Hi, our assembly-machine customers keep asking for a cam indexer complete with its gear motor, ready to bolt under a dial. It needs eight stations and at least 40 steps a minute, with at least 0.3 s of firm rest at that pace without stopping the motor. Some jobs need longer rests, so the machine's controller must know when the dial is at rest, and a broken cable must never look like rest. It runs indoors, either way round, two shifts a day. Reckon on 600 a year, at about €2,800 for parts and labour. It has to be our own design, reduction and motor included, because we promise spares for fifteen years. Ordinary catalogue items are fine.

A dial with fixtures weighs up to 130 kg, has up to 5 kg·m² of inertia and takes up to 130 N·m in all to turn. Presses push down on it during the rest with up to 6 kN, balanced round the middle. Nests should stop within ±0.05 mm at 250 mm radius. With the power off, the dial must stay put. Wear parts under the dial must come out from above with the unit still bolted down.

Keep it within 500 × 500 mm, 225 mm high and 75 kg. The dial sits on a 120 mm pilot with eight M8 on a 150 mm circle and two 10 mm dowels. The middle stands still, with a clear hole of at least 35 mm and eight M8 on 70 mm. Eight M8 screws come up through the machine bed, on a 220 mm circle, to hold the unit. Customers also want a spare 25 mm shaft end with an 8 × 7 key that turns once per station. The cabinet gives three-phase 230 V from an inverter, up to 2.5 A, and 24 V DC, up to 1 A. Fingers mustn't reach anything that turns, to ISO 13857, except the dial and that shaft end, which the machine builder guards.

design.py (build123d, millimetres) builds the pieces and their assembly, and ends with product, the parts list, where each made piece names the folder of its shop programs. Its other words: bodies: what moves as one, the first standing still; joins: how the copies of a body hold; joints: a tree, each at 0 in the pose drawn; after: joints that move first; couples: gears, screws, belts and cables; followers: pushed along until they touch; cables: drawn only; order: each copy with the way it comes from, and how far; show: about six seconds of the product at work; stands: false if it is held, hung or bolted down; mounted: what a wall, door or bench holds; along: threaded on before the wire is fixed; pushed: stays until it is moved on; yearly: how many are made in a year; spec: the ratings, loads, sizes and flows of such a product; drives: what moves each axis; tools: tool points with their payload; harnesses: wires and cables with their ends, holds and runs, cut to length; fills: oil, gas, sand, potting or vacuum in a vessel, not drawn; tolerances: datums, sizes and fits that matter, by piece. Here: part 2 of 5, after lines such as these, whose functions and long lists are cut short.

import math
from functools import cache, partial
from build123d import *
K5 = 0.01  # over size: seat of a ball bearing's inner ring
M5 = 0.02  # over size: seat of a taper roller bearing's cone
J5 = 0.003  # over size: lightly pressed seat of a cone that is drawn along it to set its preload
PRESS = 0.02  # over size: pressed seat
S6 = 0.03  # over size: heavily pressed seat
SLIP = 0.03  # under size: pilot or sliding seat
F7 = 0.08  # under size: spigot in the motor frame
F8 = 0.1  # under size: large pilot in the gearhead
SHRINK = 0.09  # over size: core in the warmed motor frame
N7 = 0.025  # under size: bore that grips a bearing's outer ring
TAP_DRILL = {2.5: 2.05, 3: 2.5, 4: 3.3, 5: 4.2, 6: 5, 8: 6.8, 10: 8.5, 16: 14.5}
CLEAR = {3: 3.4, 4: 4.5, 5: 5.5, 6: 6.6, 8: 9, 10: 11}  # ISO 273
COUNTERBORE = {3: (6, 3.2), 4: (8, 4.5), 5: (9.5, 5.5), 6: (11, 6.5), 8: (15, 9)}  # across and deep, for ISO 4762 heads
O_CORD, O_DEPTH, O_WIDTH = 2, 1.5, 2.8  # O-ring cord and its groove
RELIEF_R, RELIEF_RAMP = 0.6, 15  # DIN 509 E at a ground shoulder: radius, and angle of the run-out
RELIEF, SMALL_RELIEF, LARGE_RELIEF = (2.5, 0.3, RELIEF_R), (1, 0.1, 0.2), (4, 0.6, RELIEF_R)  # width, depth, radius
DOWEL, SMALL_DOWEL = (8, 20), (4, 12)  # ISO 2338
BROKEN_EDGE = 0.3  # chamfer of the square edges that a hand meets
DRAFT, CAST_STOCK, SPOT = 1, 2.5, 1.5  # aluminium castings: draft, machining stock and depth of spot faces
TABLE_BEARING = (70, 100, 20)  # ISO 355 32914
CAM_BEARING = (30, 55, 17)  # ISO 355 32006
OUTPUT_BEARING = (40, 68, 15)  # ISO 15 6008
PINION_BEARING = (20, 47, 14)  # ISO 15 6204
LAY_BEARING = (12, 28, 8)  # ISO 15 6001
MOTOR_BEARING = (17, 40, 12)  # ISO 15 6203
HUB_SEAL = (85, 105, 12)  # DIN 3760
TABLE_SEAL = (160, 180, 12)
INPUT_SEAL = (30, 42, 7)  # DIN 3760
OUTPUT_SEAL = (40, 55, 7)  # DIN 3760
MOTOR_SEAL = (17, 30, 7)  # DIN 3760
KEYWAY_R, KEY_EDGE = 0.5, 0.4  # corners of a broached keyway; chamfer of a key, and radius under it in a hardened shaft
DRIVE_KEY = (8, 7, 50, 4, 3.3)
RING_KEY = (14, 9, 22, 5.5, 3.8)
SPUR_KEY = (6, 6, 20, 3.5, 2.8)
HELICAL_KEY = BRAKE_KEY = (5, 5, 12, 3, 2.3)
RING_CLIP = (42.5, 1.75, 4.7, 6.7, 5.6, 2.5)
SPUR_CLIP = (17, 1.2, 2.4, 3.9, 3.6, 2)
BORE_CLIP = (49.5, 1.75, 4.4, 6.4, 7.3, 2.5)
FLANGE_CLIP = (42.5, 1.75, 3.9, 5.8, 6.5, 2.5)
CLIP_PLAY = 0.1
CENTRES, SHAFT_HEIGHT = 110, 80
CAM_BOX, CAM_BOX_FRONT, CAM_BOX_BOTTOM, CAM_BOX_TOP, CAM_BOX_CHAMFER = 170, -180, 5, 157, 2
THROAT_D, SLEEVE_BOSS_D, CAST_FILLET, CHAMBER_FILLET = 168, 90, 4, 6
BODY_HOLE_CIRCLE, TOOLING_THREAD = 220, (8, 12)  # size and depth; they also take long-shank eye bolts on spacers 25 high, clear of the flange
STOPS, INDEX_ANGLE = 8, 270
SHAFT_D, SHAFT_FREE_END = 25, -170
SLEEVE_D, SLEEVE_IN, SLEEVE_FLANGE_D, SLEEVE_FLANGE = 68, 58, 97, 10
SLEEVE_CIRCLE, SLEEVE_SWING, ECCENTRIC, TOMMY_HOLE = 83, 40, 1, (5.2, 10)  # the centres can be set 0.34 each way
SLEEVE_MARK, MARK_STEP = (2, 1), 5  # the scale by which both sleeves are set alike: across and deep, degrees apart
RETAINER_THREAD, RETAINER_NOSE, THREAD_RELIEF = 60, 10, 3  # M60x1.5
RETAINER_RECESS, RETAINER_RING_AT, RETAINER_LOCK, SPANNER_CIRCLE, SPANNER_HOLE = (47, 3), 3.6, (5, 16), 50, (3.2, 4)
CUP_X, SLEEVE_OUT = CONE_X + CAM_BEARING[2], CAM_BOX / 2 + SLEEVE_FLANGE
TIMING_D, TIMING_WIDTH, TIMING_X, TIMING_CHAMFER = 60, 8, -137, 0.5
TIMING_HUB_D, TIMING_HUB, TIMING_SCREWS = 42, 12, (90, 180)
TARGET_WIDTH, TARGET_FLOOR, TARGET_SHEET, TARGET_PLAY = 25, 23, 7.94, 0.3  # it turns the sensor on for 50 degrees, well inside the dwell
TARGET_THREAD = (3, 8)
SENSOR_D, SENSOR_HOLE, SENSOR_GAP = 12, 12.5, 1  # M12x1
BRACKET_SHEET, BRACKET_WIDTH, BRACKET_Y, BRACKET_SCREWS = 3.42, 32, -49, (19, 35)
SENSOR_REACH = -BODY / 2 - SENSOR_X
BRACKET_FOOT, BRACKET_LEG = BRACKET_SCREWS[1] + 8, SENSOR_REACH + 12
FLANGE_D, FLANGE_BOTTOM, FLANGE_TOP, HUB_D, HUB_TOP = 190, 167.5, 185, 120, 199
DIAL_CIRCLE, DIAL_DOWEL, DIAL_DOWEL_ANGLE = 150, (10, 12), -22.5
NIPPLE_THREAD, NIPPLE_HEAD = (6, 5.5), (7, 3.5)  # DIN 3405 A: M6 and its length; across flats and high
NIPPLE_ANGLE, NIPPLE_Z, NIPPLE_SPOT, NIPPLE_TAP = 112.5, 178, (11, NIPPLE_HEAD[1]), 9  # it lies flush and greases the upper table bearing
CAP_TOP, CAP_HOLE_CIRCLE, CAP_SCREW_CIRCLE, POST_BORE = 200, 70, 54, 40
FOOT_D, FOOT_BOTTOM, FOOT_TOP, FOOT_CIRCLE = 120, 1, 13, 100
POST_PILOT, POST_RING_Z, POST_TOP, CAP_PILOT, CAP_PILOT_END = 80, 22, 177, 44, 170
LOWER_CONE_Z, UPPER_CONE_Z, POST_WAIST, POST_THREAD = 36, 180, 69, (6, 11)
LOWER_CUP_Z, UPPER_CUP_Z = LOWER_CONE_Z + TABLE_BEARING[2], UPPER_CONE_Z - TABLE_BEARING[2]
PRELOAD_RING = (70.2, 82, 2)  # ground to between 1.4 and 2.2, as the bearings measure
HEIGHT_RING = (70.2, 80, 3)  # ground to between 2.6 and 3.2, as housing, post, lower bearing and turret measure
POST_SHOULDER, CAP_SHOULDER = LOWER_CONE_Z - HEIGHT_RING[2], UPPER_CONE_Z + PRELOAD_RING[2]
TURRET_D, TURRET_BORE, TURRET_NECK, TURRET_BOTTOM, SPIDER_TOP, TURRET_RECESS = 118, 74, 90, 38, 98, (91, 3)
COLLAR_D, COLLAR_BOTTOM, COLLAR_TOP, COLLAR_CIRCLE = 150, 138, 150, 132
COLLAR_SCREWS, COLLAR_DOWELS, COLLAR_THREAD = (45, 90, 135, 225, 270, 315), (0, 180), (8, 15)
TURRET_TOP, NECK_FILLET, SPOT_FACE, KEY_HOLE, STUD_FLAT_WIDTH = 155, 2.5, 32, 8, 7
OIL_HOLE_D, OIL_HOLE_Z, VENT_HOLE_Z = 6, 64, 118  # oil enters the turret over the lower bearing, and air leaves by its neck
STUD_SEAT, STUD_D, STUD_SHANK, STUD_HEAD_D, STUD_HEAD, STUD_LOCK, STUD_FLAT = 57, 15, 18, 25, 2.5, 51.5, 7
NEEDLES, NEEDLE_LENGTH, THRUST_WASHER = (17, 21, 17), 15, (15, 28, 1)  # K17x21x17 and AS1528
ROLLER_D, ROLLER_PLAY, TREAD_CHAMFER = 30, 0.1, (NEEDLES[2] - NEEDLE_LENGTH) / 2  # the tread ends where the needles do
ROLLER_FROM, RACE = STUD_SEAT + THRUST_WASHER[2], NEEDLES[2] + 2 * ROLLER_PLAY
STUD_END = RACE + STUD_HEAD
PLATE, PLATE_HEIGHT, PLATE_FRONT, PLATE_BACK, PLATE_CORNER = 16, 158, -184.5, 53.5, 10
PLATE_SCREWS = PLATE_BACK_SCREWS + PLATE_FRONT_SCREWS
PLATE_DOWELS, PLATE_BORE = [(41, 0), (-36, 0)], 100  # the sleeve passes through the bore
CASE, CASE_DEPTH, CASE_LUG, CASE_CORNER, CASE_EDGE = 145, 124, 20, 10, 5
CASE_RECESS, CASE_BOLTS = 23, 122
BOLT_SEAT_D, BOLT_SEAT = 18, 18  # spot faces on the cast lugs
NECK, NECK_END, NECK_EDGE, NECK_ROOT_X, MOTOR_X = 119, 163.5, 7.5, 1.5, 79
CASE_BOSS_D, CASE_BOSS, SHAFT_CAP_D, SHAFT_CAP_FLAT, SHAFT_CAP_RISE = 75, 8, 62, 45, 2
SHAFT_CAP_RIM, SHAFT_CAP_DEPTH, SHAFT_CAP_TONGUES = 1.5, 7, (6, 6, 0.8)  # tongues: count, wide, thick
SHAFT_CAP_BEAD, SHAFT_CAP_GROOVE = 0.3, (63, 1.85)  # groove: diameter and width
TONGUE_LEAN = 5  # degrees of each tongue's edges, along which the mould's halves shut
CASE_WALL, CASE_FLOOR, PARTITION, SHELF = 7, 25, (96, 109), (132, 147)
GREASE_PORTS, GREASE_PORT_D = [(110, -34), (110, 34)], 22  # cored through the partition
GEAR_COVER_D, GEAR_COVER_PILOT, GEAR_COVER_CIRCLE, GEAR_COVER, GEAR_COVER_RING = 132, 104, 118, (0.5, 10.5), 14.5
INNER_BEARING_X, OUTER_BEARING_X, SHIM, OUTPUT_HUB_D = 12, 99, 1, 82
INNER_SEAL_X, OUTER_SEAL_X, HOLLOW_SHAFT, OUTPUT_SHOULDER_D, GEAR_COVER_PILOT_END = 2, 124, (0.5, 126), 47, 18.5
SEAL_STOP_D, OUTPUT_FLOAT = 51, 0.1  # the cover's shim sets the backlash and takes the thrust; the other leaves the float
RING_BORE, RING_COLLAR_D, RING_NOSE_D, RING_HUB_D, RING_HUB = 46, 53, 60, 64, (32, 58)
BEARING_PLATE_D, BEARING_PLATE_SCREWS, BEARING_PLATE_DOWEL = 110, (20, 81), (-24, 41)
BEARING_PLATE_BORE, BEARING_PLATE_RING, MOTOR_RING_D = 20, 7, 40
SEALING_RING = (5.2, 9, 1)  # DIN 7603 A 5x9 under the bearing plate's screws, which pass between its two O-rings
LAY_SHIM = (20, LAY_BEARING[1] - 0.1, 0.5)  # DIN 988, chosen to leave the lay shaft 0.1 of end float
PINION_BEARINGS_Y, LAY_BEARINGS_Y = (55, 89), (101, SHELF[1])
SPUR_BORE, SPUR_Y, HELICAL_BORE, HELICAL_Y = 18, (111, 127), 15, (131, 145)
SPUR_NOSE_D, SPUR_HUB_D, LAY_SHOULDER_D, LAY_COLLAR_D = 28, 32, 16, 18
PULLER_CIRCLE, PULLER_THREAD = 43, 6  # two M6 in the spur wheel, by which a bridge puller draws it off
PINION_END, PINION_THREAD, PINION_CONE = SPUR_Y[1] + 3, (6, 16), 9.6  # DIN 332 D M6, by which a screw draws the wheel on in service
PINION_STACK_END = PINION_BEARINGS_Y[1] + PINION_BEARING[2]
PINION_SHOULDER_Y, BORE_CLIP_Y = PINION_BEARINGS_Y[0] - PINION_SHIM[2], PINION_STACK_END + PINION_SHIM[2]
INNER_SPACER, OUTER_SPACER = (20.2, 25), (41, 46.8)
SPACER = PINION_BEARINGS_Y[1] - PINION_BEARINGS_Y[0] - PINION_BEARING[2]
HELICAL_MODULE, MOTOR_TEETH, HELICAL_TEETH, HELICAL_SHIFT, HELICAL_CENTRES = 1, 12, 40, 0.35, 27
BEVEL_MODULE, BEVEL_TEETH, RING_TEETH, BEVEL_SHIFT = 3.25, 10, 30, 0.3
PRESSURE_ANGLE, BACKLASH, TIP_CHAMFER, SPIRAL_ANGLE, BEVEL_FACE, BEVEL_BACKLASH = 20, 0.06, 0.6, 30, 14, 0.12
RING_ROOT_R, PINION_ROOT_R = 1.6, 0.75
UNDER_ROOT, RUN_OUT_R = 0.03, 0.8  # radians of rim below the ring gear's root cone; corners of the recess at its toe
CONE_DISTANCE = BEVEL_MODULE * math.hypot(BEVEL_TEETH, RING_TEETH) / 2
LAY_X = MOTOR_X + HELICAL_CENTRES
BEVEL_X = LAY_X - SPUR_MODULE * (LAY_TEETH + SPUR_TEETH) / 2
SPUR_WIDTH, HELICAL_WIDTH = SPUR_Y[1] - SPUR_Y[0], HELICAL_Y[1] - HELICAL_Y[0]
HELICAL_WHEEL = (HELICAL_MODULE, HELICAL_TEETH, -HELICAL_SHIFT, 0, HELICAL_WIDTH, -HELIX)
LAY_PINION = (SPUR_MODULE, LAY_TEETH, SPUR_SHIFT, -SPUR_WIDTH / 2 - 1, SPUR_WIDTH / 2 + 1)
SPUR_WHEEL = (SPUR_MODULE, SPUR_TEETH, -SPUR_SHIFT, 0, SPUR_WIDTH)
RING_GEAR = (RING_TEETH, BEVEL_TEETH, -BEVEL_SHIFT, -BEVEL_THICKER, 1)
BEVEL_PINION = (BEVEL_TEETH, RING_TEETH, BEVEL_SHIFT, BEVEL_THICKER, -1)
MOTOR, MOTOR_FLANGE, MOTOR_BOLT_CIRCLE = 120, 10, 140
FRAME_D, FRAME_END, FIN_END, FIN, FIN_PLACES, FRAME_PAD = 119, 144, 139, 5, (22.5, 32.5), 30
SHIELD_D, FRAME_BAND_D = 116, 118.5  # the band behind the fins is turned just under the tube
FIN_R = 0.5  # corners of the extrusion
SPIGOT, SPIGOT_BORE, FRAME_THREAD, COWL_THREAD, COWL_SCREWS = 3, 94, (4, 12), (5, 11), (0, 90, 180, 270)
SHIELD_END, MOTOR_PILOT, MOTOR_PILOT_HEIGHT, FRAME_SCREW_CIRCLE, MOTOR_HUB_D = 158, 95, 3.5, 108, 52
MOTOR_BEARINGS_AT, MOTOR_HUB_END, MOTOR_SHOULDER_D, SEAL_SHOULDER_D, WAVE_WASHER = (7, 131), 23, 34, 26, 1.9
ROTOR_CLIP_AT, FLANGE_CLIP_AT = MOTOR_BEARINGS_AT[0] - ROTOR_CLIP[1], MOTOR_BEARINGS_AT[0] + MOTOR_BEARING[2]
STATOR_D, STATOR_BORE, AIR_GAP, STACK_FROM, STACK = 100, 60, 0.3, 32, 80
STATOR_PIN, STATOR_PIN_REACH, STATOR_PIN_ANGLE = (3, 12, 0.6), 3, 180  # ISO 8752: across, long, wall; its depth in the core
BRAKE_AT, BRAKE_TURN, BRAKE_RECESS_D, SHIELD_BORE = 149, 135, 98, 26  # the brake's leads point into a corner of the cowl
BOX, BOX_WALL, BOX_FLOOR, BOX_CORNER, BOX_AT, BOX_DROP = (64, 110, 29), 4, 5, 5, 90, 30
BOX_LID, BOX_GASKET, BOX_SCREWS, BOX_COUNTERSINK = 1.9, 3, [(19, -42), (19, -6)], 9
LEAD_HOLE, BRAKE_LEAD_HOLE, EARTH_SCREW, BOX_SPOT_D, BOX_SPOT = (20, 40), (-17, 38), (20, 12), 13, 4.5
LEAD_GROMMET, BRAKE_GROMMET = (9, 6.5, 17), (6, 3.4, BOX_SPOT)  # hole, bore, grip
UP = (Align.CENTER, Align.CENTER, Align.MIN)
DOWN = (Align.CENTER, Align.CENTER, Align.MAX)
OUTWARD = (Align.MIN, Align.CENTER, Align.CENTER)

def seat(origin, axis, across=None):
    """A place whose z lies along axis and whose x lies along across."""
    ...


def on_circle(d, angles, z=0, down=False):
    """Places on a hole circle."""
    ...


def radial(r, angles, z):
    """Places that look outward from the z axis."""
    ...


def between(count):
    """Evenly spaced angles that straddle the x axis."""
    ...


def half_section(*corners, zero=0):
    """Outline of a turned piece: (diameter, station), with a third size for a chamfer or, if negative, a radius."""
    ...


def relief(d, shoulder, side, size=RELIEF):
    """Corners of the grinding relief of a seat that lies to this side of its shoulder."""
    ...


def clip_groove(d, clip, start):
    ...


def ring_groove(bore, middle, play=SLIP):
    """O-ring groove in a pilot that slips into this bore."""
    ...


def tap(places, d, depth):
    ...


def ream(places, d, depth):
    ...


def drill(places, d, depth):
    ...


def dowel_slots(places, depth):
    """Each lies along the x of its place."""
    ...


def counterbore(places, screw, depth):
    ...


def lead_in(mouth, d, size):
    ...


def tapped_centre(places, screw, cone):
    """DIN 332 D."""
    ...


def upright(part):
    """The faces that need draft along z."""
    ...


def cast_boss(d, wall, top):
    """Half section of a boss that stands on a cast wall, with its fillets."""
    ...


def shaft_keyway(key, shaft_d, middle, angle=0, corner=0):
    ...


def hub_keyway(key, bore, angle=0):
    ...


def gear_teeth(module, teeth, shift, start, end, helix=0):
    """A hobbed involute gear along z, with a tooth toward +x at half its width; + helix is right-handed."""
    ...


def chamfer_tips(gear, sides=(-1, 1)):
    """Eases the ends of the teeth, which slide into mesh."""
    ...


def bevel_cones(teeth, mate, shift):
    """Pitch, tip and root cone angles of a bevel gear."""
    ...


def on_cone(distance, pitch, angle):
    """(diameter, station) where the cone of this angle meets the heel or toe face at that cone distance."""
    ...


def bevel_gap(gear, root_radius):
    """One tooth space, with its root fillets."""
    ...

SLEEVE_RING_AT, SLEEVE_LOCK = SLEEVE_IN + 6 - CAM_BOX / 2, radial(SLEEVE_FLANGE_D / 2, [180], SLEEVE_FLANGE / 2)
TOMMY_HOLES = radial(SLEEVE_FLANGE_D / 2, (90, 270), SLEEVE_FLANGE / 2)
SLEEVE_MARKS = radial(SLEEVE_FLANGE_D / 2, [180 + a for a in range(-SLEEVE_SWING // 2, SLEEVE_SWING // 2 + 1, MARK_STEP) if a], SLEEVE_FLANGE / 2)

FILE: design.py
def make_eccentric_sleeve():  # turning both sleeves, with the gearhead's screws slack, brings the cam up to the rollers
    inner, thread_from = SLEEVE_IN - CAM_BOX / 2, CUP_X + RETAINER_NOSE - CAM_BOX / 2
    with BuildPart() as sleeve:
        revolve(half_section(
            (0, inner), (SLEEVE_D - SLIP, inner, 1), *ring_groove(SLEEVE_D, SLEEVE_RING_AT), (SLEEVE_D - SLIP, 0),
            (SLEEVE_FLANGE_D, 0), (SLEEVE_FLANGE_D, SLEEVE_FLANGE, 0.5), (0, SLEEVE_FLANGE)), Axis.Z)
        bore = half_section(
            (0, inner), (CAM_BEARING[1], inner), (CAM_BEARING[1], thread_from - THREAD_RELIEF, 0.7),
            (RETAINER_THREAD + 0.5, thread_from - THREAD_RELIEF), (RETAINER_THREAD + 0.5, thread_from), (RETAINER_THREAD, thread_from),
            (RETAINER_THREAD, SLEEVE_FLANGE), (0, SLEEVE_FLANGE))
        revolve(Pos(ECCENTRIC, 0) * bore, Axis((ECCENTRIC, 0, 0), (0, 0, 1)), mode=Mode.SUBTRACT)
        with BuildSketch():
            for angle in between(4):
                SlotArc(Edge.make_circle(SLEEVE_CIRCLE / 2, start_angle=angle - SLEEVE_SWING / 2, end_angle=angle + SLEEVE_SWING / 2), CLEAR[6])
        extrude(amount=SLEEVE_FLANGE, mode=Mode.SUBTRACT)
        drill(TOMMY_HOLES, *TOMMY_HOLE)  # for the bar that turns it
        drill(SLEEVE_MARKS, *SLEEVE_MARK)
        drill(SLEEVE_LOCK, RETAINER_LOCK[0], (SLEEVE_FLANGE_D - CAM_BEARING[1]) / 2)  # M5, locks the retainer
    return sleeve.part


SPANNER_HOLES = on_circle(SPANNER_CIRCLE, between(4), SLEEVE_OUT - CUP_X)


def make_bearing_retainer():  # centres the cam and preloads its bearing
    length, bore, (recess, recess_floor) = SLEEVE_OUT - CUP_X, CAM_BEARING[0] + 2, RETAINER_RECESS
    with BuildPart() as retainer:
        revolve(half_section(
            (recess, 0), (CAM_BEARING[1] - SLIP, 0, 0.5), *ring_groove(CAM_BEARING[1], RETAINER_RING_AT), (CAM_BEARING[1] - SLIP, RETAINER_NOSE),
            (RETAINER_THREAD, RETAINER_NOSE, 1), (RETAINER_THREAD, length, 1), (INPUT_SEAL[1], length, 0.5),
            (INPUT_SEAL[1], length - INPUT_SEAL[2] - 0.5), (bore, length - INPUT_SEAL[2] - 0.5), (bore, recess_floor), RETAINER_RECESS), Axis.Z)
        drill(SPANNER_HOLES, *SPANNER_HOLE)
    return retainer.part


TARGET_SEAT, TARGET_CROWN = radial(TARGET_FLOOR, [0], TIMING_WIDTH / 2)[0], radial(TIMING_D / 2, [0], TARGET_SHEET / 2)[0]


def make_timing_cam():  # a smooth disc, so that its gap to the sensor never opens for a finger
    length = TIMING_WIDTH + TIMING_HUB
    with BuildPart() as cam:
        revolve(half_section(
            (SHAFT_D, 0, 0.5), (TIMING_D, 0, TIMING_CHAMFER), (TIMING_D, TIMING_WIDTH, TIMING_CHAMFER), (TIMING_HUB_D, TIMING_WIDTH),
            (TIMING_HUB_D, length, 0.5), (SHAFT_D, length, 0.5)), Axis.Z)
        with Locations(TARGET_SEAT):
            Box(TIMING_WIDTH, TARGET_WIDTH + TARGET_PLAY, TIMING_D / 2, align=UP, mode=Mode.SUBTRACT)
        tap([TARGET_SEAT], *TARGET_THREAD)
        drill(radial(TIMING_HUB_D / 2, TIMING_SCREWS, length - TIMING_HUB / 2), 6, 12)  # M6 set screws
    return cam.part


def make_dwell_target():  # flush in the aluminium disc; only its steel reads as dwell, so a dead sensor or a broken cord never does
    with BuildPart() as target:
        with BuildSketch():
            with Locations((TARGET_FLOOR, 0)):
                Rectangle(TIMING_D / 2, TARGET_WIDTH, align=OUTWARD[:2])
            Circle(TIMING_D / 2, mode=Mode.INTERSECT)
        extrude(amount=TARGET_SHEET)
        counterbore([TARGET_CROWN], TARGET_THREAD[0], TIMING_D / 2 - TARGET_FLOOR)
    return target.part


def make_sensor_bracket():
    t = BRACKET_SHEET
    with BuildPart() as bracket:
        with BuildSketch(Plane.XZ) as side:
            Polygon((0, 0), (BRACKET_FOOT, 0), (BRACKET_FOOT, t), (t, t), (t, BRACKET_LEG), (0, BRACKET_LEG), align=None)
            fillet(side.vertices().sort_by_distance((0, 0, 0))[0], 2 * t)
            fillet(side.vertices().sort_by_distance((t, t, 0))[0], t)
        extrude(amount=BRACKET_WIDTH / 2, both=True)
        drill([Pos(along, 0, t) for along in BRACKET_SCREWS], CLEAR[5], t)
        drill(radial(t, [0], SENSOR_REACH), SENSOR_HOLE, t)
    return bracket.part


def make_post():  # stands still and carries the table's bearings
    journal, upper = TABLE_BEARING[0] + M5, TABLE_BEARING[0] + J5
    with BuildPart() as post:
        revolve(half_section(
            (POST_BORE, FOOT_BOTTOM, 1), (FOOT_D, FOOT_BOTTOM, 1), (FOOT_D, FOOT_TOP, 1), (POST_PILOT - SLIP, FOOT_TOP),
            *ring_groove(POST_PILOT, POST_RING_Z), (POST_PILOT - SLIP, POST_SHOULDER, 1), *relief(journal, POST_SHOULDER, 1),
            (journal, LOWER_CUP_Z), (POST_WAIST, LOWER_CUP_Z + 2), (POST_WAIST, UPPER_CUP_Z - 4), (upper, UPPER_CUP_Z - 2),
            (upper, POST_TOP, 1), (CAP_PILOT, POST_TOP, 0.5), (CAP_PILOT, CAP_PILOT_END - 1), (POST_BORE, CAP_PILOT_END - 1), zero=FOOT_TOP), Axis.Z)
        counterbore(on_circle(FOOT_CIRCLE, between(8), FOOT_BOTTOM - FOOT_TOP, down=True), 6, FOOT_TOP - FOOT_BOTTOM)
        tap(on_circle(CAP_SCREW_CIRCLE, between(8), POST_TOP - FOOT_TOP), *POST_THREAD)
    return post.part


CAP_SCREWS, CAP_HOLES = on_circle(CAP_SCREW_CIRCLE, between(8), CAP_TOP - POST_TOP), on_circle(CAP_HOLE_CIRCLE, 8, CAP_TOP - POST_TOP)


def make_height_ring():  # under the lower cone, it brings the rollers' plane to the cam's axis within 0.02
    return make_ring(*HEIGHT_RING)


def make_preload_ring():  # with the cap tight on the post, it preloads the table's bearings by 0.03
    return make_ring(*PRELOAD_RING)


def make_post_cap():
    height, spigot = CAP_TOP - POST_TOP, TABLE_BEARING[0] - SLIP
    with BuildPart() as cap:
        revolve(half_section(
            (POST_BORE, CAP_PILOT_END), (CAP_PILOT - SLIP, CAP_PILOT_END, 0.5), (CAP_PILOT - SLIP, POST_TOP), (spigot, POST_TOP, 0.5),
            (spigot, CAP_SHOULDER), (HUB_SEAL[0], CAP_SHOULDER, 1), (HUB_SEAL[0], CAP_TOP, 1), (POST_BORE, CAP_TOP, 0.7), zero=POST_TOP), Axis.Z)
        counterbore(CAP_SCREWS, 6, height)
        tap(CAP_HOLES, *TOOLING_THREAD)
    return cap.part


STUD_SEATS = radial(STUD_SEAT, between(STOPS), 0)
STUD_LOCKS = on_circle(2 * STUD_LOCK, between(STOPS), SPIDER_TOP - SHAFT_HEIGHT)
OIL_HOLES = radial(TURRET_D / 2, 2, OIL_HOLE_Z - SHAFT_HEIGHT) + radial(TURRET_NECK / 2, 2, VENT_HOLE_Z - SHAFT_HEIGHT)


def make_turret():
    cup_seat, top, collar = TABLE_BEARING[1] - N7, COLLAR_TOP - SHAFT_HEIGHT, COLLAR_TOP - COLLAR_BOTTOM
    recess, recess_top = TURRET_RECESS[0], LOWER_CUP_Z + TURRET_RECESS[1]
    with BuildPart() as turret:
        revolve(half_section(
            (cup_seat, TURRET_BOTTOM, 1), (TURRET_D, TURRET_BOTTOM, 1), (TURRET_D, SPIDER_TOP), (TURRET_NECK, SPIDER_TOP, -NECK_FILLET),
            (TURRET_NECK, COLLAR_BOTTOM, -NECK_FILLET), (COLLAR_D, COLLAR_BOTTOM), (COLLAR_D, COLLAR_TOP, 1), (TURRET_NECK - SLIP, COLLAR_TOP),
            (TURRET_NECK - SLIP, TURRET_TOP, 1), (TURRET_BORE, TURRET_TOP, 1), (TURRET_BORE, recess_top), (recess, recess_top),
            (recess, LOWER_CUP_Z), (cup_seat, LOWER_CUP_Z), zero=SHAFT_HEIGHT), Axis.Z)
        with Locations(*STUD_SEATS):
            Cylinder(SPOT_FACE / 2, TURRET_D / 2 + 1 - STUD_SEAT, align=UP, mode=Mode.SUBTRACT)
        drill(STUD_SEATS, STUD_D, STUD_SHANK + 4)  # H7
        drill(OIL_HOLES, OIL_HOLE_D, (TURRET_D - TURRET_BORE) / 2 + 1)
        drill(STUD_LOCKS, 6, SPIDER_TOP - SHAFT_HEIGHT)  # M6 set screws
        drill(on_circle(2 * STUD_LOCK, between(STOPS), top), KEY_HOLE, collar)  # way in for their tap and key
        drill(on_circle(COLLAR_CIRCLE, COLLAR_SCREWS, top), CLEAR[8], collar)
        dowel_slots(on_circle(COLLAR_CIRCLE, COLLAR_DOWELS, top), collar)  # radial: the spigot centres the flange, the dowels only set its angle
    return turret.part


DIAL_HOLES = on_circle(DIAL_CIRCLE, 8, FLANGE_TOP - COLLAR_TOP)
DIAL_DOWEL_HOLES = on_circle(DIAL_CIRCLE, (DIAL_DOWEL_ANGLE, DIAL_DOWEL_ANGLE + 180), FLANGE_TOP - COLLAR_TOP)

NIPPLE_MOUTH = radial(FLANGE_D / 2, [NIPPLE_ANGLE], NIPPLE_Z - COLLAR_TOP)[0]
NIPPLE_SEAT, GREASE_WAY = NIPPLE_MOUTH * Pos(0, 0, -NIPPLE_SPOT[1]), (FLANGE_D - TABLE_BEARING[1]) / 2


def make_output_flange():
    seal_floor, cup_seat = HUB_TOP - HUB_SEAL[2], TABLE_BEARING[1] - N7
    with BuildPart() as flange:
        revolve(half_section(
            (TURRET_NECK, COLLAR_TOP, 1), (TABLE_SEAL[0], COLLAR_TOP, 2), *relief(TABLE_SEAL[0], FLANGE_BOTTOM, -1), (FLANGE_D, FLANGE_BOTTOM),
            (FLANGE_D, FLANGE_TOP, 1), (HUB_D, FLANGE_TOP), (HUB_D, HUB_TOP, 1), (HUB_SEAL[1], HUB_TOP, 0.7), (HUB_SEAL[1], seal_floor),
            (cup_seat, seal_floor, 0.5), (cup_seat, UPPER_CUP_Z), (TURRET_NECK, UPPER_CUP_Z), zero=COLLAR_TOP), Axis.Z)
        tap(DIAL_HOLES, *TOOLING_THREAD)
        ream(DIAL_DOWEL_HOLES, *DIAL_DOWEL)
        tap(on_circle(COLLAR_CIRCLE, COLLAR_SCREWS, down=True), *COLLAR_THREAD)
        ream(on_circle(COLLAR_CIRCLE, COLLAR_DOWELS, down=True), DOWEL[0], DOWEL[1] / 2)
        drill([NIPPLE_MOUTH], *NIPPLE_SPOT)
        drill([NIPPLE_SEAT], NIPPLE_THREAD[0], NIPPLE_TAP)  # M6
        drill([NIPPLE_SEAT], TAP_DRILL[NIPPLE_THREAD[0]], GREASE_WAY)  # grease enters over the rollers and leaves down the post
    return flange.part


def make_follower_stud():
    with BuildPart() as stud:
        revolve(half_section(
            (0, -STUD_SHANK), (STUD_D + S6, -STUD_SHANK, 1), *relief(STUD_D + S6, 0, -1, SMALL_RELIEF), (NEEDLES[0], 0),
            *relief(NEEDLES[0], RACE, -1, SMALL_RELIEF), (STUD_HEAD_D, RACE), (STUD_HEAD_D, STUD_END, 0.5), (0, STUD_END)), Axis.Z)
        with Locations((STUD_FLAT, 0, STUD_LOCK - ROLLER_FROM)):
            Box(2, STUD_D, STUD_FLAT_WIDTH, align=OUTWARD, mode=Mode.SUBTRACT)  # flat for the set screw
    return stud.part


def make_roller():  # it runs between the thrust washer and the stud's head
    start, end = ROLLER_PLAY, RACE - ROLLER_PLAY
    with BuildPart() as roller:
        revolve(half_section((NEEDLES[1], start, 0.3), (ROLLER_D, start, TREAD_CHAMFER), (ROLLER_D, end, TREAD_CHAMFER), (NEEDLES[1], end, 0.3)), Axis.Z)
    return roller.part


CASE_HOLES = list(GridLocations(CASE_BOLTS, CASE_BOLTS, 2, 2))


def make_adapter_plate():
    with BuildPart() as plate:
        with BuildSketch():
            with Locations((PLATE_FRONT, 0)):
                RectangleRounded(PLATE_BACK - PLATE_FRONT, PLATE_HEIGHT, PLATE_CORNER, align=(Align.MIN, Align.CENTER))
        extrude(amount=PLATE)
        drill([Pos(-CENTRES, 0, PLATE)], PLATE_BORE, PLATE)
        chamfer(plate.edges().filter_by(Plane.XY), BROKEN_EDGE)
        drill([Pos(-CENTRES, 0, PLATE) * hole for hole in CASE_HOLES], 10, PLATE)  # M10
        counterbore([Pos(*hole, PLATE) for hole in PLATE_SCREWS], 8, PLATE)
        for hole in PLATE_SCREWS:
            lead_in(Pos(*hole, PLATE), COUNTERBORE[8][0], BROKEN_EDGE)
        far, near = (Pos(*hole, PLATE) for hole in PLATE_DOWELS)
        drill([near], DOWEL[0], PLATE)  # H7; the dowel nearer the camshaft places the plate, the other only sets its angle
        dowel_slots([far], PLATE)
    return plate.part


# ================================================================ gearhead
def along_output(x, way=1):
    """A place on the gearhead's output axis."""
    return seat((x, 0, 0), (way, 0, 0), (0, 1, 0))


def along_neck(x, y, way=1):
    """A place on one of the gearhead's shafts that lie along the motor."""
    return seat((x, y, 0), (0, way, 0), (1, 0, 0))


def case_outline(inset, back, lean=0):
    """Upper half of the gear case across its output axis: a square with a recess for a bolt at each corner."""
    outer, inner, slope = CASE / 2 - inset, CASE / 2 - CASE_RECESS - inset, math.tan(math.radians(lean))
    foot, head = inner + slope * CASE_RECESS / 2, inner - slope * CASE_RECESS / 2
    with BuildSketch() as outline:
        with BuildLine():
            FilletPolyline((back, 0), (back, inner), (foot, inner), (head, outer), (-head, outer), (-foot, inner),
                           (slope * (inner - CASE / 4) - outer, inner), (-slope * CASE / 4 - outer, 0), close=True,
                           radius=[0, 0, CASE_CORNER + inset, CASE_EDGE, CASE_EDGE, CASE_CORNER + inset, CASE_EDGE, 0])
        make_face()
    return outline.sketch


def neck_side(y):
    """The x of the neck's slanted side."""
    return NECK_ROOT_X + (MOTOR_X - NECK / 2 - NECK_ROOT_X) * (y - CASE / 2) / (NECK_END - CASE / 2)


def make_gear_case_skin():
    """The outside of the casting with its stock. The mould parts through the shafts; sizes hold half way up the draft."""
    far, front, end, split_x = MOTOR_X + NECK / 2, CASE / 2, NECK_END + CAST_STOCK, CASE_LUG + 2 * CASE_EDGE
    neutral, root = Plane.XY.offset(CASE / 4), CASE / 2 - 2
    with BuildPart() as body:
        extrude(Plane.YZ.offset(CASE_LUG / 2) * case_outline(0, front + 2 * CASE_EDGE, DRAFT), CASE_DEPTH)
        split(bisect_by=Plane(Pos(CASE_DEPTH, 0, CASE / 4) * Rot(0, 90 - DRAFT, 0)), keep=Keep.BOTTOM)
        fillet([edge for edge in body.faces().sort_by(Axis.X)[-1].edges() if edge.center().Z > 1 and edge.center().Y < front], CASE_EDGE - 0.1)
    with BuildPart() as lugs:
        with Locations((-CAST_STOCK, 0)):
            Box(CASE_LUG + CAST_STOCK, CASE, CASE / 2, align=(Align.MIN, Align.CENTER, Align.MIN))
        draft(upright(lugs), neutral, DRAFT)
        fillet(lugs.edges().filter_by(Axis.X).group_by(Axis.Z)[-1], CASE_CORNER)
    with BuildPart() as neck:
        with BuildSketch():
            Polygon((CASE_LUG - 1, front), (far, front), (far, end), (split_x - 1, end), align=None)
        extrude(amount=NECK / 2)
        draft(upright(neck).sort_by(Axis.X)[1:], neutral, DRAFT)
        fillet(neck.edges().group_by(Axis.Z)[-1].sort_by(Axis.X)[-1], NECK_EDGE)
        fillet(neck.faces().sort_by(Axis.Y)[0].edges().sort_by(Axis.Z)[-1], CASE_EDGE)
    with BuildPart() as flare:  # the neck widens toward the case
        with BuildSketch():
            Polygon((neck_side(root), root), (CASE_LUG - 1, root), (split_x, end), (neck_side(end), end), align=None)
        extrude(amount=NECK / 2)
        draft(upright(flare).sort_by(Axis.Y)[-1:] + upright(flare).sort_by(SortBy.AREA)[-1:], neutral, DRAFT)
        fillet(flare.edges().group_by(Axis.Z)[-1].sort_by(SortBy.LENGTH)[-1], NECK_EDGE)
    with BuildPart() as skin:
        add([body.part, lugs.part, neck.part, flare.part])
        mirror(about=Plane.XY)
        boss = half_section((0, -1), (CASE_BOSS_D, -1), (CASE_BOSS_D - 1, CASE_BOSS - 1.5, -2.5), (SHAFT_CAP_D, CASE_BOSS), (0, CASE_BOSS + 1))
        revolve(along_output(CASE_DEPTH) * boss, Axis.X)
    return skin.part


def make_gear_case_rooms():  # the bevel room and the gear room, with the partition between them
    far = MOTOR_X + NECK / 2 - CASE_WALL
    with BuildPart() as neck:
        with BuildSketch():
            for start, end in ((CASE / 2 + CASE_WALL, PARTITION[0]), (PARTITION[1], SHELF[0])):
                Polygon((neck_side(start) + CASE_WALL + 1, start), (far, start), (far, end), (neck_side(end) + CASE_WALL + 1, end), align=None)
        extrude(amount=NECK / 2 - CASE_WALL, both=True)
        fillet(neck.edges(), CAST_FILLET)
    with BuildPart() as rooms:
        extrude(Plane.YZ.offset(CASE_FLOOR) * case_outline(CASE_WALL, PARTITION[0] - CASE_EDGE), CASE_DEPTH - CASE_WALL - CASE_FLOOR)
        mirror(about=Plane.XY)
        fillet(rooms.edges().filter_by(Plane.YZ).sort_by(Axis.Y)[:-2], CAST_FILLET)
        add(neck.part)
        with BuildSketch(along_neck(MOTOR_X, SHELF[0] - CAST_FILLET)):  # opening between the shelves of the bearing plate
            Circle(BEARING_PLATE_D / 2 - 4.5)
            Rectangle(BEARING_PLATE_D, BEARING_PLATE_SCREWS[1] - 12, mode=Mode.INTERSECT)
            fillet(vertices(), 8)
        extrude(amount=NECK_END - SHELF[0] + CAST_FILLET)
        with Locations(*[along_neck(x, PARTITION[0]) * Pos(0, z) for x, z in GREASE_PORTS]):
            Cylinder(GREASE_PORT_D / 2, PARTITION[1] - PARTITION[0], align=UP)
        hub, tube = along_output(0), along_neck(BEVEL_X, 0)  # of the outer bearing and of the bevel pinion
        revolve(hub * cast_boss(OUTPUT_HUB_D, CASE_DEPTH - CASE_WALL, OUTER_BEARING_X), hub.z_axis, mode=Mode.SUBTRACT)
        revolve(tube * cast_boss(PINION_BEARING[1] + 2 * CASE_WALL + 1, PARTITION[0], PINION_SHOULDER_Y - 3), tube.z_axis, mode=Mode.SUBTRACT)
    return rooms.part


BEARING_PLATE_HOLES = list(GridLocations(*BEARING_PLATE_SCREWS, 2, 2))
COVER_FACE, HUB_FACE, SHELF_FACE = along_output(GEAR_COVER[1], -1), along_output(OUTER_BEARING_X, -1), along_neck(MOTOR_X, SHELF[1])
CAP_FLOOR_X = CASE_DEPTH + CASE_BOSS - SHAFT_CAP_DEPTH
CAP_FACE, CAP_FLOOR = along_output(CASE_DEPTH + CASE_BOSS), along_output(CAP_FLOOR_X)
PINION_FACE, LAY_FACE, MOTOR_FACE = along_neck(BEVEL_X, PARTITION[1]), along_neck(LAY_X, PARTITION[1]), along_neck(MOTOR_X, NECK_END)
CASE_BORES = [  # mouth, diameter, depth, lead-in; H7, the seal's H8
    (along_output(0, -1), GEAR_COVER_D + 1, GEAR_COVER[1], 0), (COVER_FACE, GEAR_COVER_PILOT, CASE_FLOOR - GEAR_COVER[1] + 1, 1),
    (CAP_FACE * Pos(0, 0, 2 * CAST_STOCK), SHAFT_CAP_D, SHAFT_CAP_DEPTH + 2 * CAST_STOCK, 0), (CAP_FLOOR, SEAL_STOP_D, CAP_FLOOR_X - OUTER_BEARING_X, 0),
    (CAP_FLOOR, OUTPUT_SEAL[1], CAP_FLOOR_X - OUTER_SEAL_X + OUTPUT_SEAL[2], 1),
    (HUB_FACE, OUTPUT_BEARING[1], OUTPUT_BEARING[2] + SHIM + OUTPUT_FLOAT, 0.7), (MOTOR_FACE, BEARING_PLATE_D, NECK_END - SHELF[1], 1),
    (PINION_FACE, PINION_BEARING[1] - 6, PARTITION[1] - PINION_SHOULDER_Y + 4, 0), (PINION_FACE, PINION_BEARING[1], PARTITION[1] - PINION_SHOULDER_Y, 0.7),
    (LAY_FACE, LAY_BEARING[1] - 6, PARTITION[1] - PARTITION[0] + CAST_FILLET, 0), (LAY_FACE, *LAY_BEARING[1:], 0.7)]
CASE_THREADS = [  # places, size, depth
    ([COVER_FACE * hole for hole in on_circle(GEAR_COVER_CIRCLE, 6)], 5, 9), ([SHELF_FACE * hole for hole in BEARING_PLATE_HOLES], 5, 10.5),
    ([MOTOR_FACE * hole for hole in on_circle(MOTOR_BOLT_CIRCLE, between(4))], 8, 17)]
CASE_LUG_HOLES = [along_output(CASE_LUG) * hole for hole in CASE_HOLES]

def make_gear_case():
    skin, rooms = make_gear_case_skin(), make_gear_case_rooms()
    with BuildPart() as case:
        add(skin)
        add(rooms, mode=Mode.SUBTRACT)
        split(bisect_by=Plane.YZ)
        split(bisect_by=Plane(MOTOR_FACE), keep=Keep.BOTTOM)
        drill(CASE_LUG_HOLES, CLEAR[10], CASE_LUG)
        drill(CASE_LUG_HOLES, BOLT_SEAT_D, CASE_LUG - BOLT_SEAT)
        for mouth, d, depth, chamfered in CASE_BORES:
            drill([mouth], d, depth)
            if chamfered:
                lead_in(mouth, d, chamfered)
        drill([along_neck(BEVEL_X, BORE_CLIP_Y - CLIP_PLAY, -1)], BORE_CLIP[0], BORE_CLIP[1] + CLIP_PLAY)
        drill([along_output(CAP_FLOOR_X, -1)], *SHAFT_CAP_GROOVE)
        for places, d, depth in CASE_THREADS:
            tap(places, d, depth)
        drill([SHELF_FACE * Pos(*BEARING_PLATE_DOWEL)], SMALL_DOWEL[0], SMALL_DOWEL[1] / 2 + 1)  # H7
    return case.part


JACKING_HOLES = on_circle(GEAR_COVER_CIRCLE, between(2), down=True)


def make_gear_cover():
    face, back, shoulder, hub_end = *GEAR_COVER, INNER_BEARING_X - SHIM, INNER_BEARING_X + OUTPUT_BEARING[2]
    seal_floor = INNER_SEAL_X + OUTPUT_SEAL[2]
    with BuildPart() as cover:
        revolve(half_section(
            (OUTPUT_SEAL[1], face, 1), (GEAR_COVER_D, face, 0.5), (GEAR_COVER_D, back, 0.5), (GEAR_COVER_PILOT - F8, back),
            *ring_groove(GEAR_COVER_PILOT, GEAR_COVER_RING, F8), (GEAR_COVER_PILOT - F8, GEAR_COVER_PILOT_END, 0.7), (OUTPUT_HUB_D, GEAR_COVER_PILOT_END, -2),
            (OUTPUT_HUB_D, hub_end, 1), (OUTPUT_BEARING[1], hub_end, 0.7), (OUTPUT_BEARING[1], shoulder), (SEAL_STOP_D, shoulder),
            (SEAL_STOP_D, seal_floor), (OUTPUT_SEAL[1], seal_floor), zero=face), Axis.Z)
        counterbore(on_circle(GEAR_COVER_CIRCLE, 6, down=True), 5, back - face)
        drill(JACKING_HOLES, 5, back - face)  # M5: two of its own screws push it off
    return cover.part


BEARING_PLATE = (NECK_END - SHELF[1] - 0.2, NECK_END - SHELF[1] - MOTOR_PILOT_HEIGHT - 0.5)  # rim and floor
LAY_POCKET, SEALED_COUNTERBORE = LAY_BEARING[2] + LAY_SHIM[2], (COUNTERBORE[5][0], COUNTERBORE[5][1] + SEALING_RING[2])
MOTOR_RING = MOTOR_RING_D - 2 * (O_CORD - O_DEPTH)  # size of the O-ring under the motor's pilot


def make_bearing_plate():  # closes the gearhead, carries the lay shaft and centres the motor
    (height, floor), ring_seat = BEARING_PLATE, NECK_END - SHELF[1] - MOTOR_PILOT_HEIGHT - O_DEPTH
    with BuildPart() as plate:
        revolve(half_section(
            (BEARING_PLATE_BORE, 0), (BEARING_PLATE_D - F8, 0, 1), *ring_groove(BEARING_PLATE_D, BEARING_PLATE_RING, F8), (BEARING_PLATE_D - F8, height, 0.5),
            (MOTOR_PILOT, height, 0.5), (MOTOR_PILOT, floor), (MOTOR_RING_D, floor), (MOTOR_RING_D, ring_seat), (BEARING_PLATE_BORE, ring_seat, 0.5)), Axis.Z)
        pocket = [Pos(HELICAL_CENTRES, 0) * Rot(180, 0, 0)]
        drill(pocket, LAY_BEARING[1], LAY_POCKET)  # H7
        drill(pocket, LAY_BEARING[1] - 6, LAY_POCKET + 0.5)
        screws = [Pos(0, 0, floor) * hole for hole in BEARING_PLATE_HOLES]
        drill(screws, CLEAR[5], floor)
        drill(screws, *SEALED_COUNTERBORE)
        ream([Pos(*BEARING_PLATE_DOWEL) * Rot(180, 0, 0)], SMALL_DOWEL[0], SMALL_DOWEL[1] / 2 + 2)
    return plate.part


def make_shaft_cap():  # its sprung tongues go in with 25 N and come out with 60
    d, (count, width, wall), back = SHAFT_CAP_D, SHAFT_CAP_TONGUES, SHAFT_CAP_GROOVE[1] - SHAFT_CAP_DEPTH
    with BuildPart() as gaps:
        with Locations((0, 0, -SHAFT_CAP_RIM)):
            Cylinder(d, SHAFT_CAP_DEPTH, align=DOWN)
        with BuildSketch(Plane.XY.offset(-SHAFT_CAP_RIM)):
            with PolarLocations(d / 2, count):
                Rectangle(width, width)
        extrude(amount=-SHAFT_CAP_DEPTH, taper=TONGUE_LEAN, mode=Mode.SUBTRACT)
    with BuildPart() as cap:
        revolve(half_section(
            (0, SHAFT_CAP_RISE), (SHAFT_CAP_FLAT, SHAFT_CAP_RISE), (d - 0.1, 0), (d, back), (d + 2 * SHAFT_CAP_BEAD, back - SHAFT_CAP_BEAD),
            (d - 0.3, -SHAFT_CAP_DEPTH), (d - 2 * wall, -SHAFT_CAP_DEPTH), (d - 2 * wall - 0.2, -SHAFT_CAP_RIM), (SHAFT_CAP_FLAT, 0), (0, 0)), Axis.Z)
        add(gaps.part, mode=Mode.SUBTRACT)
    return cap.part


def make_hollow_shaft():
    journal, inner, (start, end) = OUTPUT_BEARING[0] + K5, INNER_BEARING_X + OUTPUT_BEARING[2], HOLLOW_SHAFT
    with BuildPart() as shaft:
        revolve(half_section(
            (SHAFT_D, start, 1), (journal, start, 1), *relief(journal, inner, -1), (OUTPUT_SHOULDER_D, inner), (OUTPUT_SHOULDER_D, inner + 2),
            (RING_COLLAR_D, inner + 2, 0.5), (RING_COLLAR_D, RING_HUB[0]), *relief(RING_BORE + PRESS, RING_HUB[0], 1), (RING_BORE + PRESS, RING_HUB[1], 0.6),
            *clip_groove(RING_BORE - 1, RING_CLIP, RING_HUB[1])[1:], (RING_BORE - 1, OUTER_BEARING_X), *relief(journal, OUTER_BEARING_X, 1),
            (journal, end, 1), (SHAFT_D, end, 1)), Axis.Z)
        hub_keyway(DRIVE_KEY, SHAFT_D)
        shaft_keyway(RING_KEY, RING_BORE, sum(RING_HUB) / 2, 180)
    return shaft.part


def make_ring_gear_blank():
    pitch, tip, root = bevel_cones(RING_TEETH, BEVEL_TEETH, -BEVEL_SHIFT)
    toe, front, back = CONE_DISTANCE - BEVEL_FACE, BEVEL_X - RING_HUB[1], BEVEL_X - RING_HUB[0]
    face, rim = on_cone(toe, pitch, tip), on_cone(CONE_DISTANCE, pitch, root - UNDER_ROOT)
    with BuildPart() as blank:
        revolve(half_section(
            (RING_BORE, front, 0.5), (RING_NOSE_D, front, 0.5), (RING_NOSE_D, face[1]), face,
            on_cone(CONE_DISTANCE, pitch, tip), rim, (rim[0], back - 5, 1), (RING_HUB_D, back - 5, -2), (RING_HUB_D, back, 0.5), (RING_BORE, back, 1)), Axis.Z)
    return blank.part


def make_ring_gear():  # its apex is the origin
    pitch, tip, root = bevel_cones(RING_TEETH, BEVEL_TEETH, -BEVEL_SHIFT)
    face, dish = (on_cone(CONE_DISTANCE - BEVEL_FACE, pitch, cone) for cone in (tip, root - UNDER_ROOT))
    with BuildPart() as gear:
        add(make_ring_gear_blank())
        run_out = half_section((RING_NOSE_D, face[1]), (RING_NOSE_D, dish[1], -RUN_OUT_R), (*dish, -RUN_OUT_R), face)
        revolve(run_out, Axis.Z, mode=Mode.SUBTRACT)
        with PolarLocations(0, RING_TEETH, 180 / RING_TEETH):
            add(bevel_gap(RING_GEAR, RING_ROOT_R), mode=Mode.SUBTRACT)
        hub_keyway(RING_KEY, RING_BORE, 180)
    return gear.part


SPUR_KEY_Y, SPUR_SEAT = (PINION_STACK_END + SPUR_Y[1]) / 2, SPUR_BORE + K5
PINION_CENTRE, PULLER_HOLES = Pos(0, 0, PINION_END), on_circle(PULLER_CIRCLE, between(2), SPUR_WIDTH)


def make_bevel_pinion_blank():
    pitch, tip, root = bevel_cones(BEVEL_TEETH, RING_TEETH, BEVEL_SHIFT)
    toe, journal = CONE_DISTANCE - BEVEL_FACE, PINION_BEARING[0] + K5
    nose, heel = on_cone(toe, pitch, tip), on_cone(CONE_DISTANCE, pitch, root - 0.01)
    with BuildPart() as blank:
        revolve(half_section(
            (0, nose[1]), nose, on_cone(CONE_DISTANCE, pitch, tip), heel, (heel[0], PINION_BEARINGS_Y[0]),
            *relief(journal, PINION_BEARINGS_Y[0], 1), (journal, PINION_STACK_END - 1.5), (SPUR_SEAT, PINION_STACK_END - 0.5),
            *clip_groove(SPUR_SEAT, SPUR_CLIP, SPUR_Y[1]), (SPUR_SEAT, PINION_END, 0.3), (0, PINION_END)), Axis.Z)
    return blank.part


def make_bevel_pinion():  # its apex is the origin
    with BuildPart() as pinion:
        add(make_bevel_pinion_blank())
        with PolarLocations(0, BEVEL_TEETH):
            add(bevel_gap(BEVEL_PINION, PINION_ROOT_R), mode=Mode.SUBTRACT)
        shaft_keyway(SPUR_KEY, SPUR_BORE, SPUR_KEY_Y, corner=KEY_EDGE)
        tapped_centre([PINION_CENTRE], PINION_THREAD, PINION_CONE)
    return pinion.part


def make_inner_spacer():
    return make_ring(*INNER_SPACER, SPACER)


def make_outer_spacer():
    return make_ring(*OUTER_SPACER, SPACER)


def make_spur_wheel(rim=gear_teeth):
    hub = SPUR_Y[0] - PINION_STACK_END
    with BuildPart() as wheel:
        add(rim(*SPUR_WHEEL))
        chamfer_tips(SPUR_WHEEL)
        revolve(half_section(
            (0, -hub), (SPUR_NOSE_D, -hub), (SPUR_NOSE_D, 3 - hub), (SPUR_HUB_D, 5 - hub), (SPUR_HUB_D, 0, -1), (SPUR_HUB_D + 4, 0), (0, 1)), Axis.Z)
        Hole(SPUR_BORE / 2)
        lead_in(seat((0, 0, -hub), (0, 0, -1)), SPUR_BORE, 0.5)
        hub_keyway(SPUR_KEY, SPUR_BORE)
        drill(PULLER_HOLES, PULLER_THREAD, SPUR_WIDTH)
    return wheel.part


def make_lay_shaft(rim=gear_teeth):  # its origin is the middle of the spur pinion
    journal, wheel_seat, middle = LAY_BEARING[0] + K5, HELICAL_BORE + S6, sum(SPUR_Y) / 2
    (front, back), width = LAY_BEARINGS_Y, LAY_BEARING[2]
    with BuildPart() as shaft:
        revolve(half_section(
            (0, front), (journal, front, 0.5), *relief(journal, front + width, -1), (LAY_SHOULDER_D, front + width),
            (LAY_SHOULDER_D, middle + LAY_PINION[3], -RELIEF_R), (LAY_COLLAR_D, middle + LAY_PINION[3]), (LAY_COLLAR_D, HELICAL_Y[0]),
            *relief(wheel_seat, HELICAL_Y[0], 1), (wheel_seat, back, 0.3), *relief(journal, back, 1), (journal, back + width, 0.5),
            (0, back + width), zero=middle), Axis.Z)
        add(rim(*LAY_PINION))
        chamfer_tips(LAY_PINION)
        shaft_keyway(HELICAL_KEY, HELICAL_BORE, sum(HELICAL_Y) / 2 - middle, corner=KEY_EDGE)
    return shaft.part


def make_helical_wheel(rim=gear_teeth):
    with BuildPart() as wheel:
        add(rim(*HELICAL_WHEEL))
        chamfer_tips(HELICAL_WHEEL)
        Hole(HELICAL_BORE / 2)
        lead_in(Rot(180, 0, 0), HELICAL_BORE, 0.5)
        hub_keyway(HELICAL_KEY, HELICAL_BORE)
    return wheel.part


# ================================================================ motor
def make_motor_flange():  # locates the rotor both ways against the thrust of its pinion
    bearing, spigot, seal_floor = MOTOR_BEARINGS_AT[0], MOTOR_FLANGE + SPIGOT, MOTOR_SEAL[2] - MOTOR_PILOT_HEIGHT + 0.5
    with BuildPart() as flange:
        Box(MOTOR, MOTOR, MOTOR_FLANGE, align=UP)
        revolve(half_section(  # pilot, spigot and bearing hub
            (0, -MOTOR_PILOT_HEIGHT), (MOTOR_PILOT - F8, -MOTOR_PILOT_HEIGHT, 0.5), (MOTOR_PILOT - F8, 1), (STATOR_D - F7, 1),
            (STATOR_D - F7, spigot, 0.5), (SPIGOT_BORE, spigot), (SPIGOT_BORE, MOTOR_FLANGE), (MOTOR_HUB_D, MOTOR_FLANGE),
            (MOTOR_HUB_D, MOTOR_HUB_END, 1), (0, MOTOR_HUB_END)), Axis.Z)
        revolve(half_section(  # seal and bearing seats
            (0, -MOTOR_PILOT_HEIGHT), (MOTOR_SEAL[1] + 1, -MOTOR_PILOT_HEIGHT), (MOTOR_SEAL[1], 0.5 - MOTOR_PILOT_HEIGHT), (MOTOR_SEAL[1], seal_floor),
            (SEAL_SHOULDER_D, seal_floor), (SEAL_SHOULDER_D, bearing - 1), (MOTOR_SHOULDER_D, bearing - 1), (MOTOR_SHOULDER_D, bearing),
            (MOTOR_BEARING[1], bearing), *clip_groove(MOTOR_BEARING[1], FLANGE_CLIP, FLANGE_CLIP_AT), (MOTOR_BEARING[1], MOTOR_HUB_END - 0.5),
            (MOTOR_BEARING[1] + 1, MOTOR_HUB_END), (0, MOTOR_HUB_END)), Axis.Z, mode=Mode.SUBTRACT)
        drill(on_circle(MOTOR_BOLT_CIRCLE, between(4), MOTOR_FLANGE), CLEAR[8], MOTOR_FLANGE)
        counterbore(on_circle(FRAME_SCREW_CIRCLE, between(4), down=True), 4, MOTOR_FLANGE)
    return flange.part


BOX_SEAT = seat((-MOTOR / 2, BOX_DROP, BOX_AT), (-1, 0, 0), (0, -1, 0))
FRAME_PIN_HOLE = radial(MOTOR / 2, [STATOR_PIN_ANGLE], STACK_FROM + STACK / 2)[0]
CORE_PIN_HOLE, CORE_PIN_DEPTH = radial(STATOR_D / 2 + SHRINK, [STATOR_PIN_ANGLE], STACK / 2)[0], STATOR_PIN_REACH + 0.5


def frame_profile():
    """The extruded section: a tube with a pad and four fins on each side."""
    with BuildSketch() as profile:
        Circle(FRAME_D / 2)
        with PolarLocations(0, 2, angular_range=180):
            Rectangle(FRAME_PAD, MOTOR)
            with Locations(*[(side * place, 0) for place in FIN_PLACES for side in (-1, 1)]):
                Rectangle(FIN, MOTOR)
        fillet(profile.vertices(), FIN_R)
    return profile.sketch


def make_motor_frame():
    with BuildPart() as frame:
        extrude(Pos(0, 0, MOTOR_FLANGE) * frame_profile(), FIN_END - MOTOR_FLANGE)
        with Locations((0, 0, FIN_END)):
            Cylinder(FRAME_BAND_D / 2, FRAME_END - FIN_END, align=UP)
        drill([Pos(0, 0, FRAME_END)], STATOR_D, FRAME_END)
        for end in (Pos(0, 0, MOTOR_FLANGE) * Rot(180, 0, 0), Pos(0, 0, FRAME_END)):
            lead_in(end, STATOR_D, 0.7)
            tap([end * hole for hole in on_circle(FRAME_SCREW_CIRCLE, between(4))], *FRAME_THREAD)
        drill([BOX_SEAT * Pos(*hole) for hole in (*BOX_SCREWS, EARTH_SCREW)], 4, 14)  # M4
        drill([BOX_SEAT * Pos(*LEAD_HOLE)], LEAD_GROMMET[0], 14)
        drill([FRAME_PIN_HOLE], STATOR_PIN[0], 14)
    return frame.part


BRAKE_SCREWS = [BRAKE_TURN + angle for angle in between(3)]
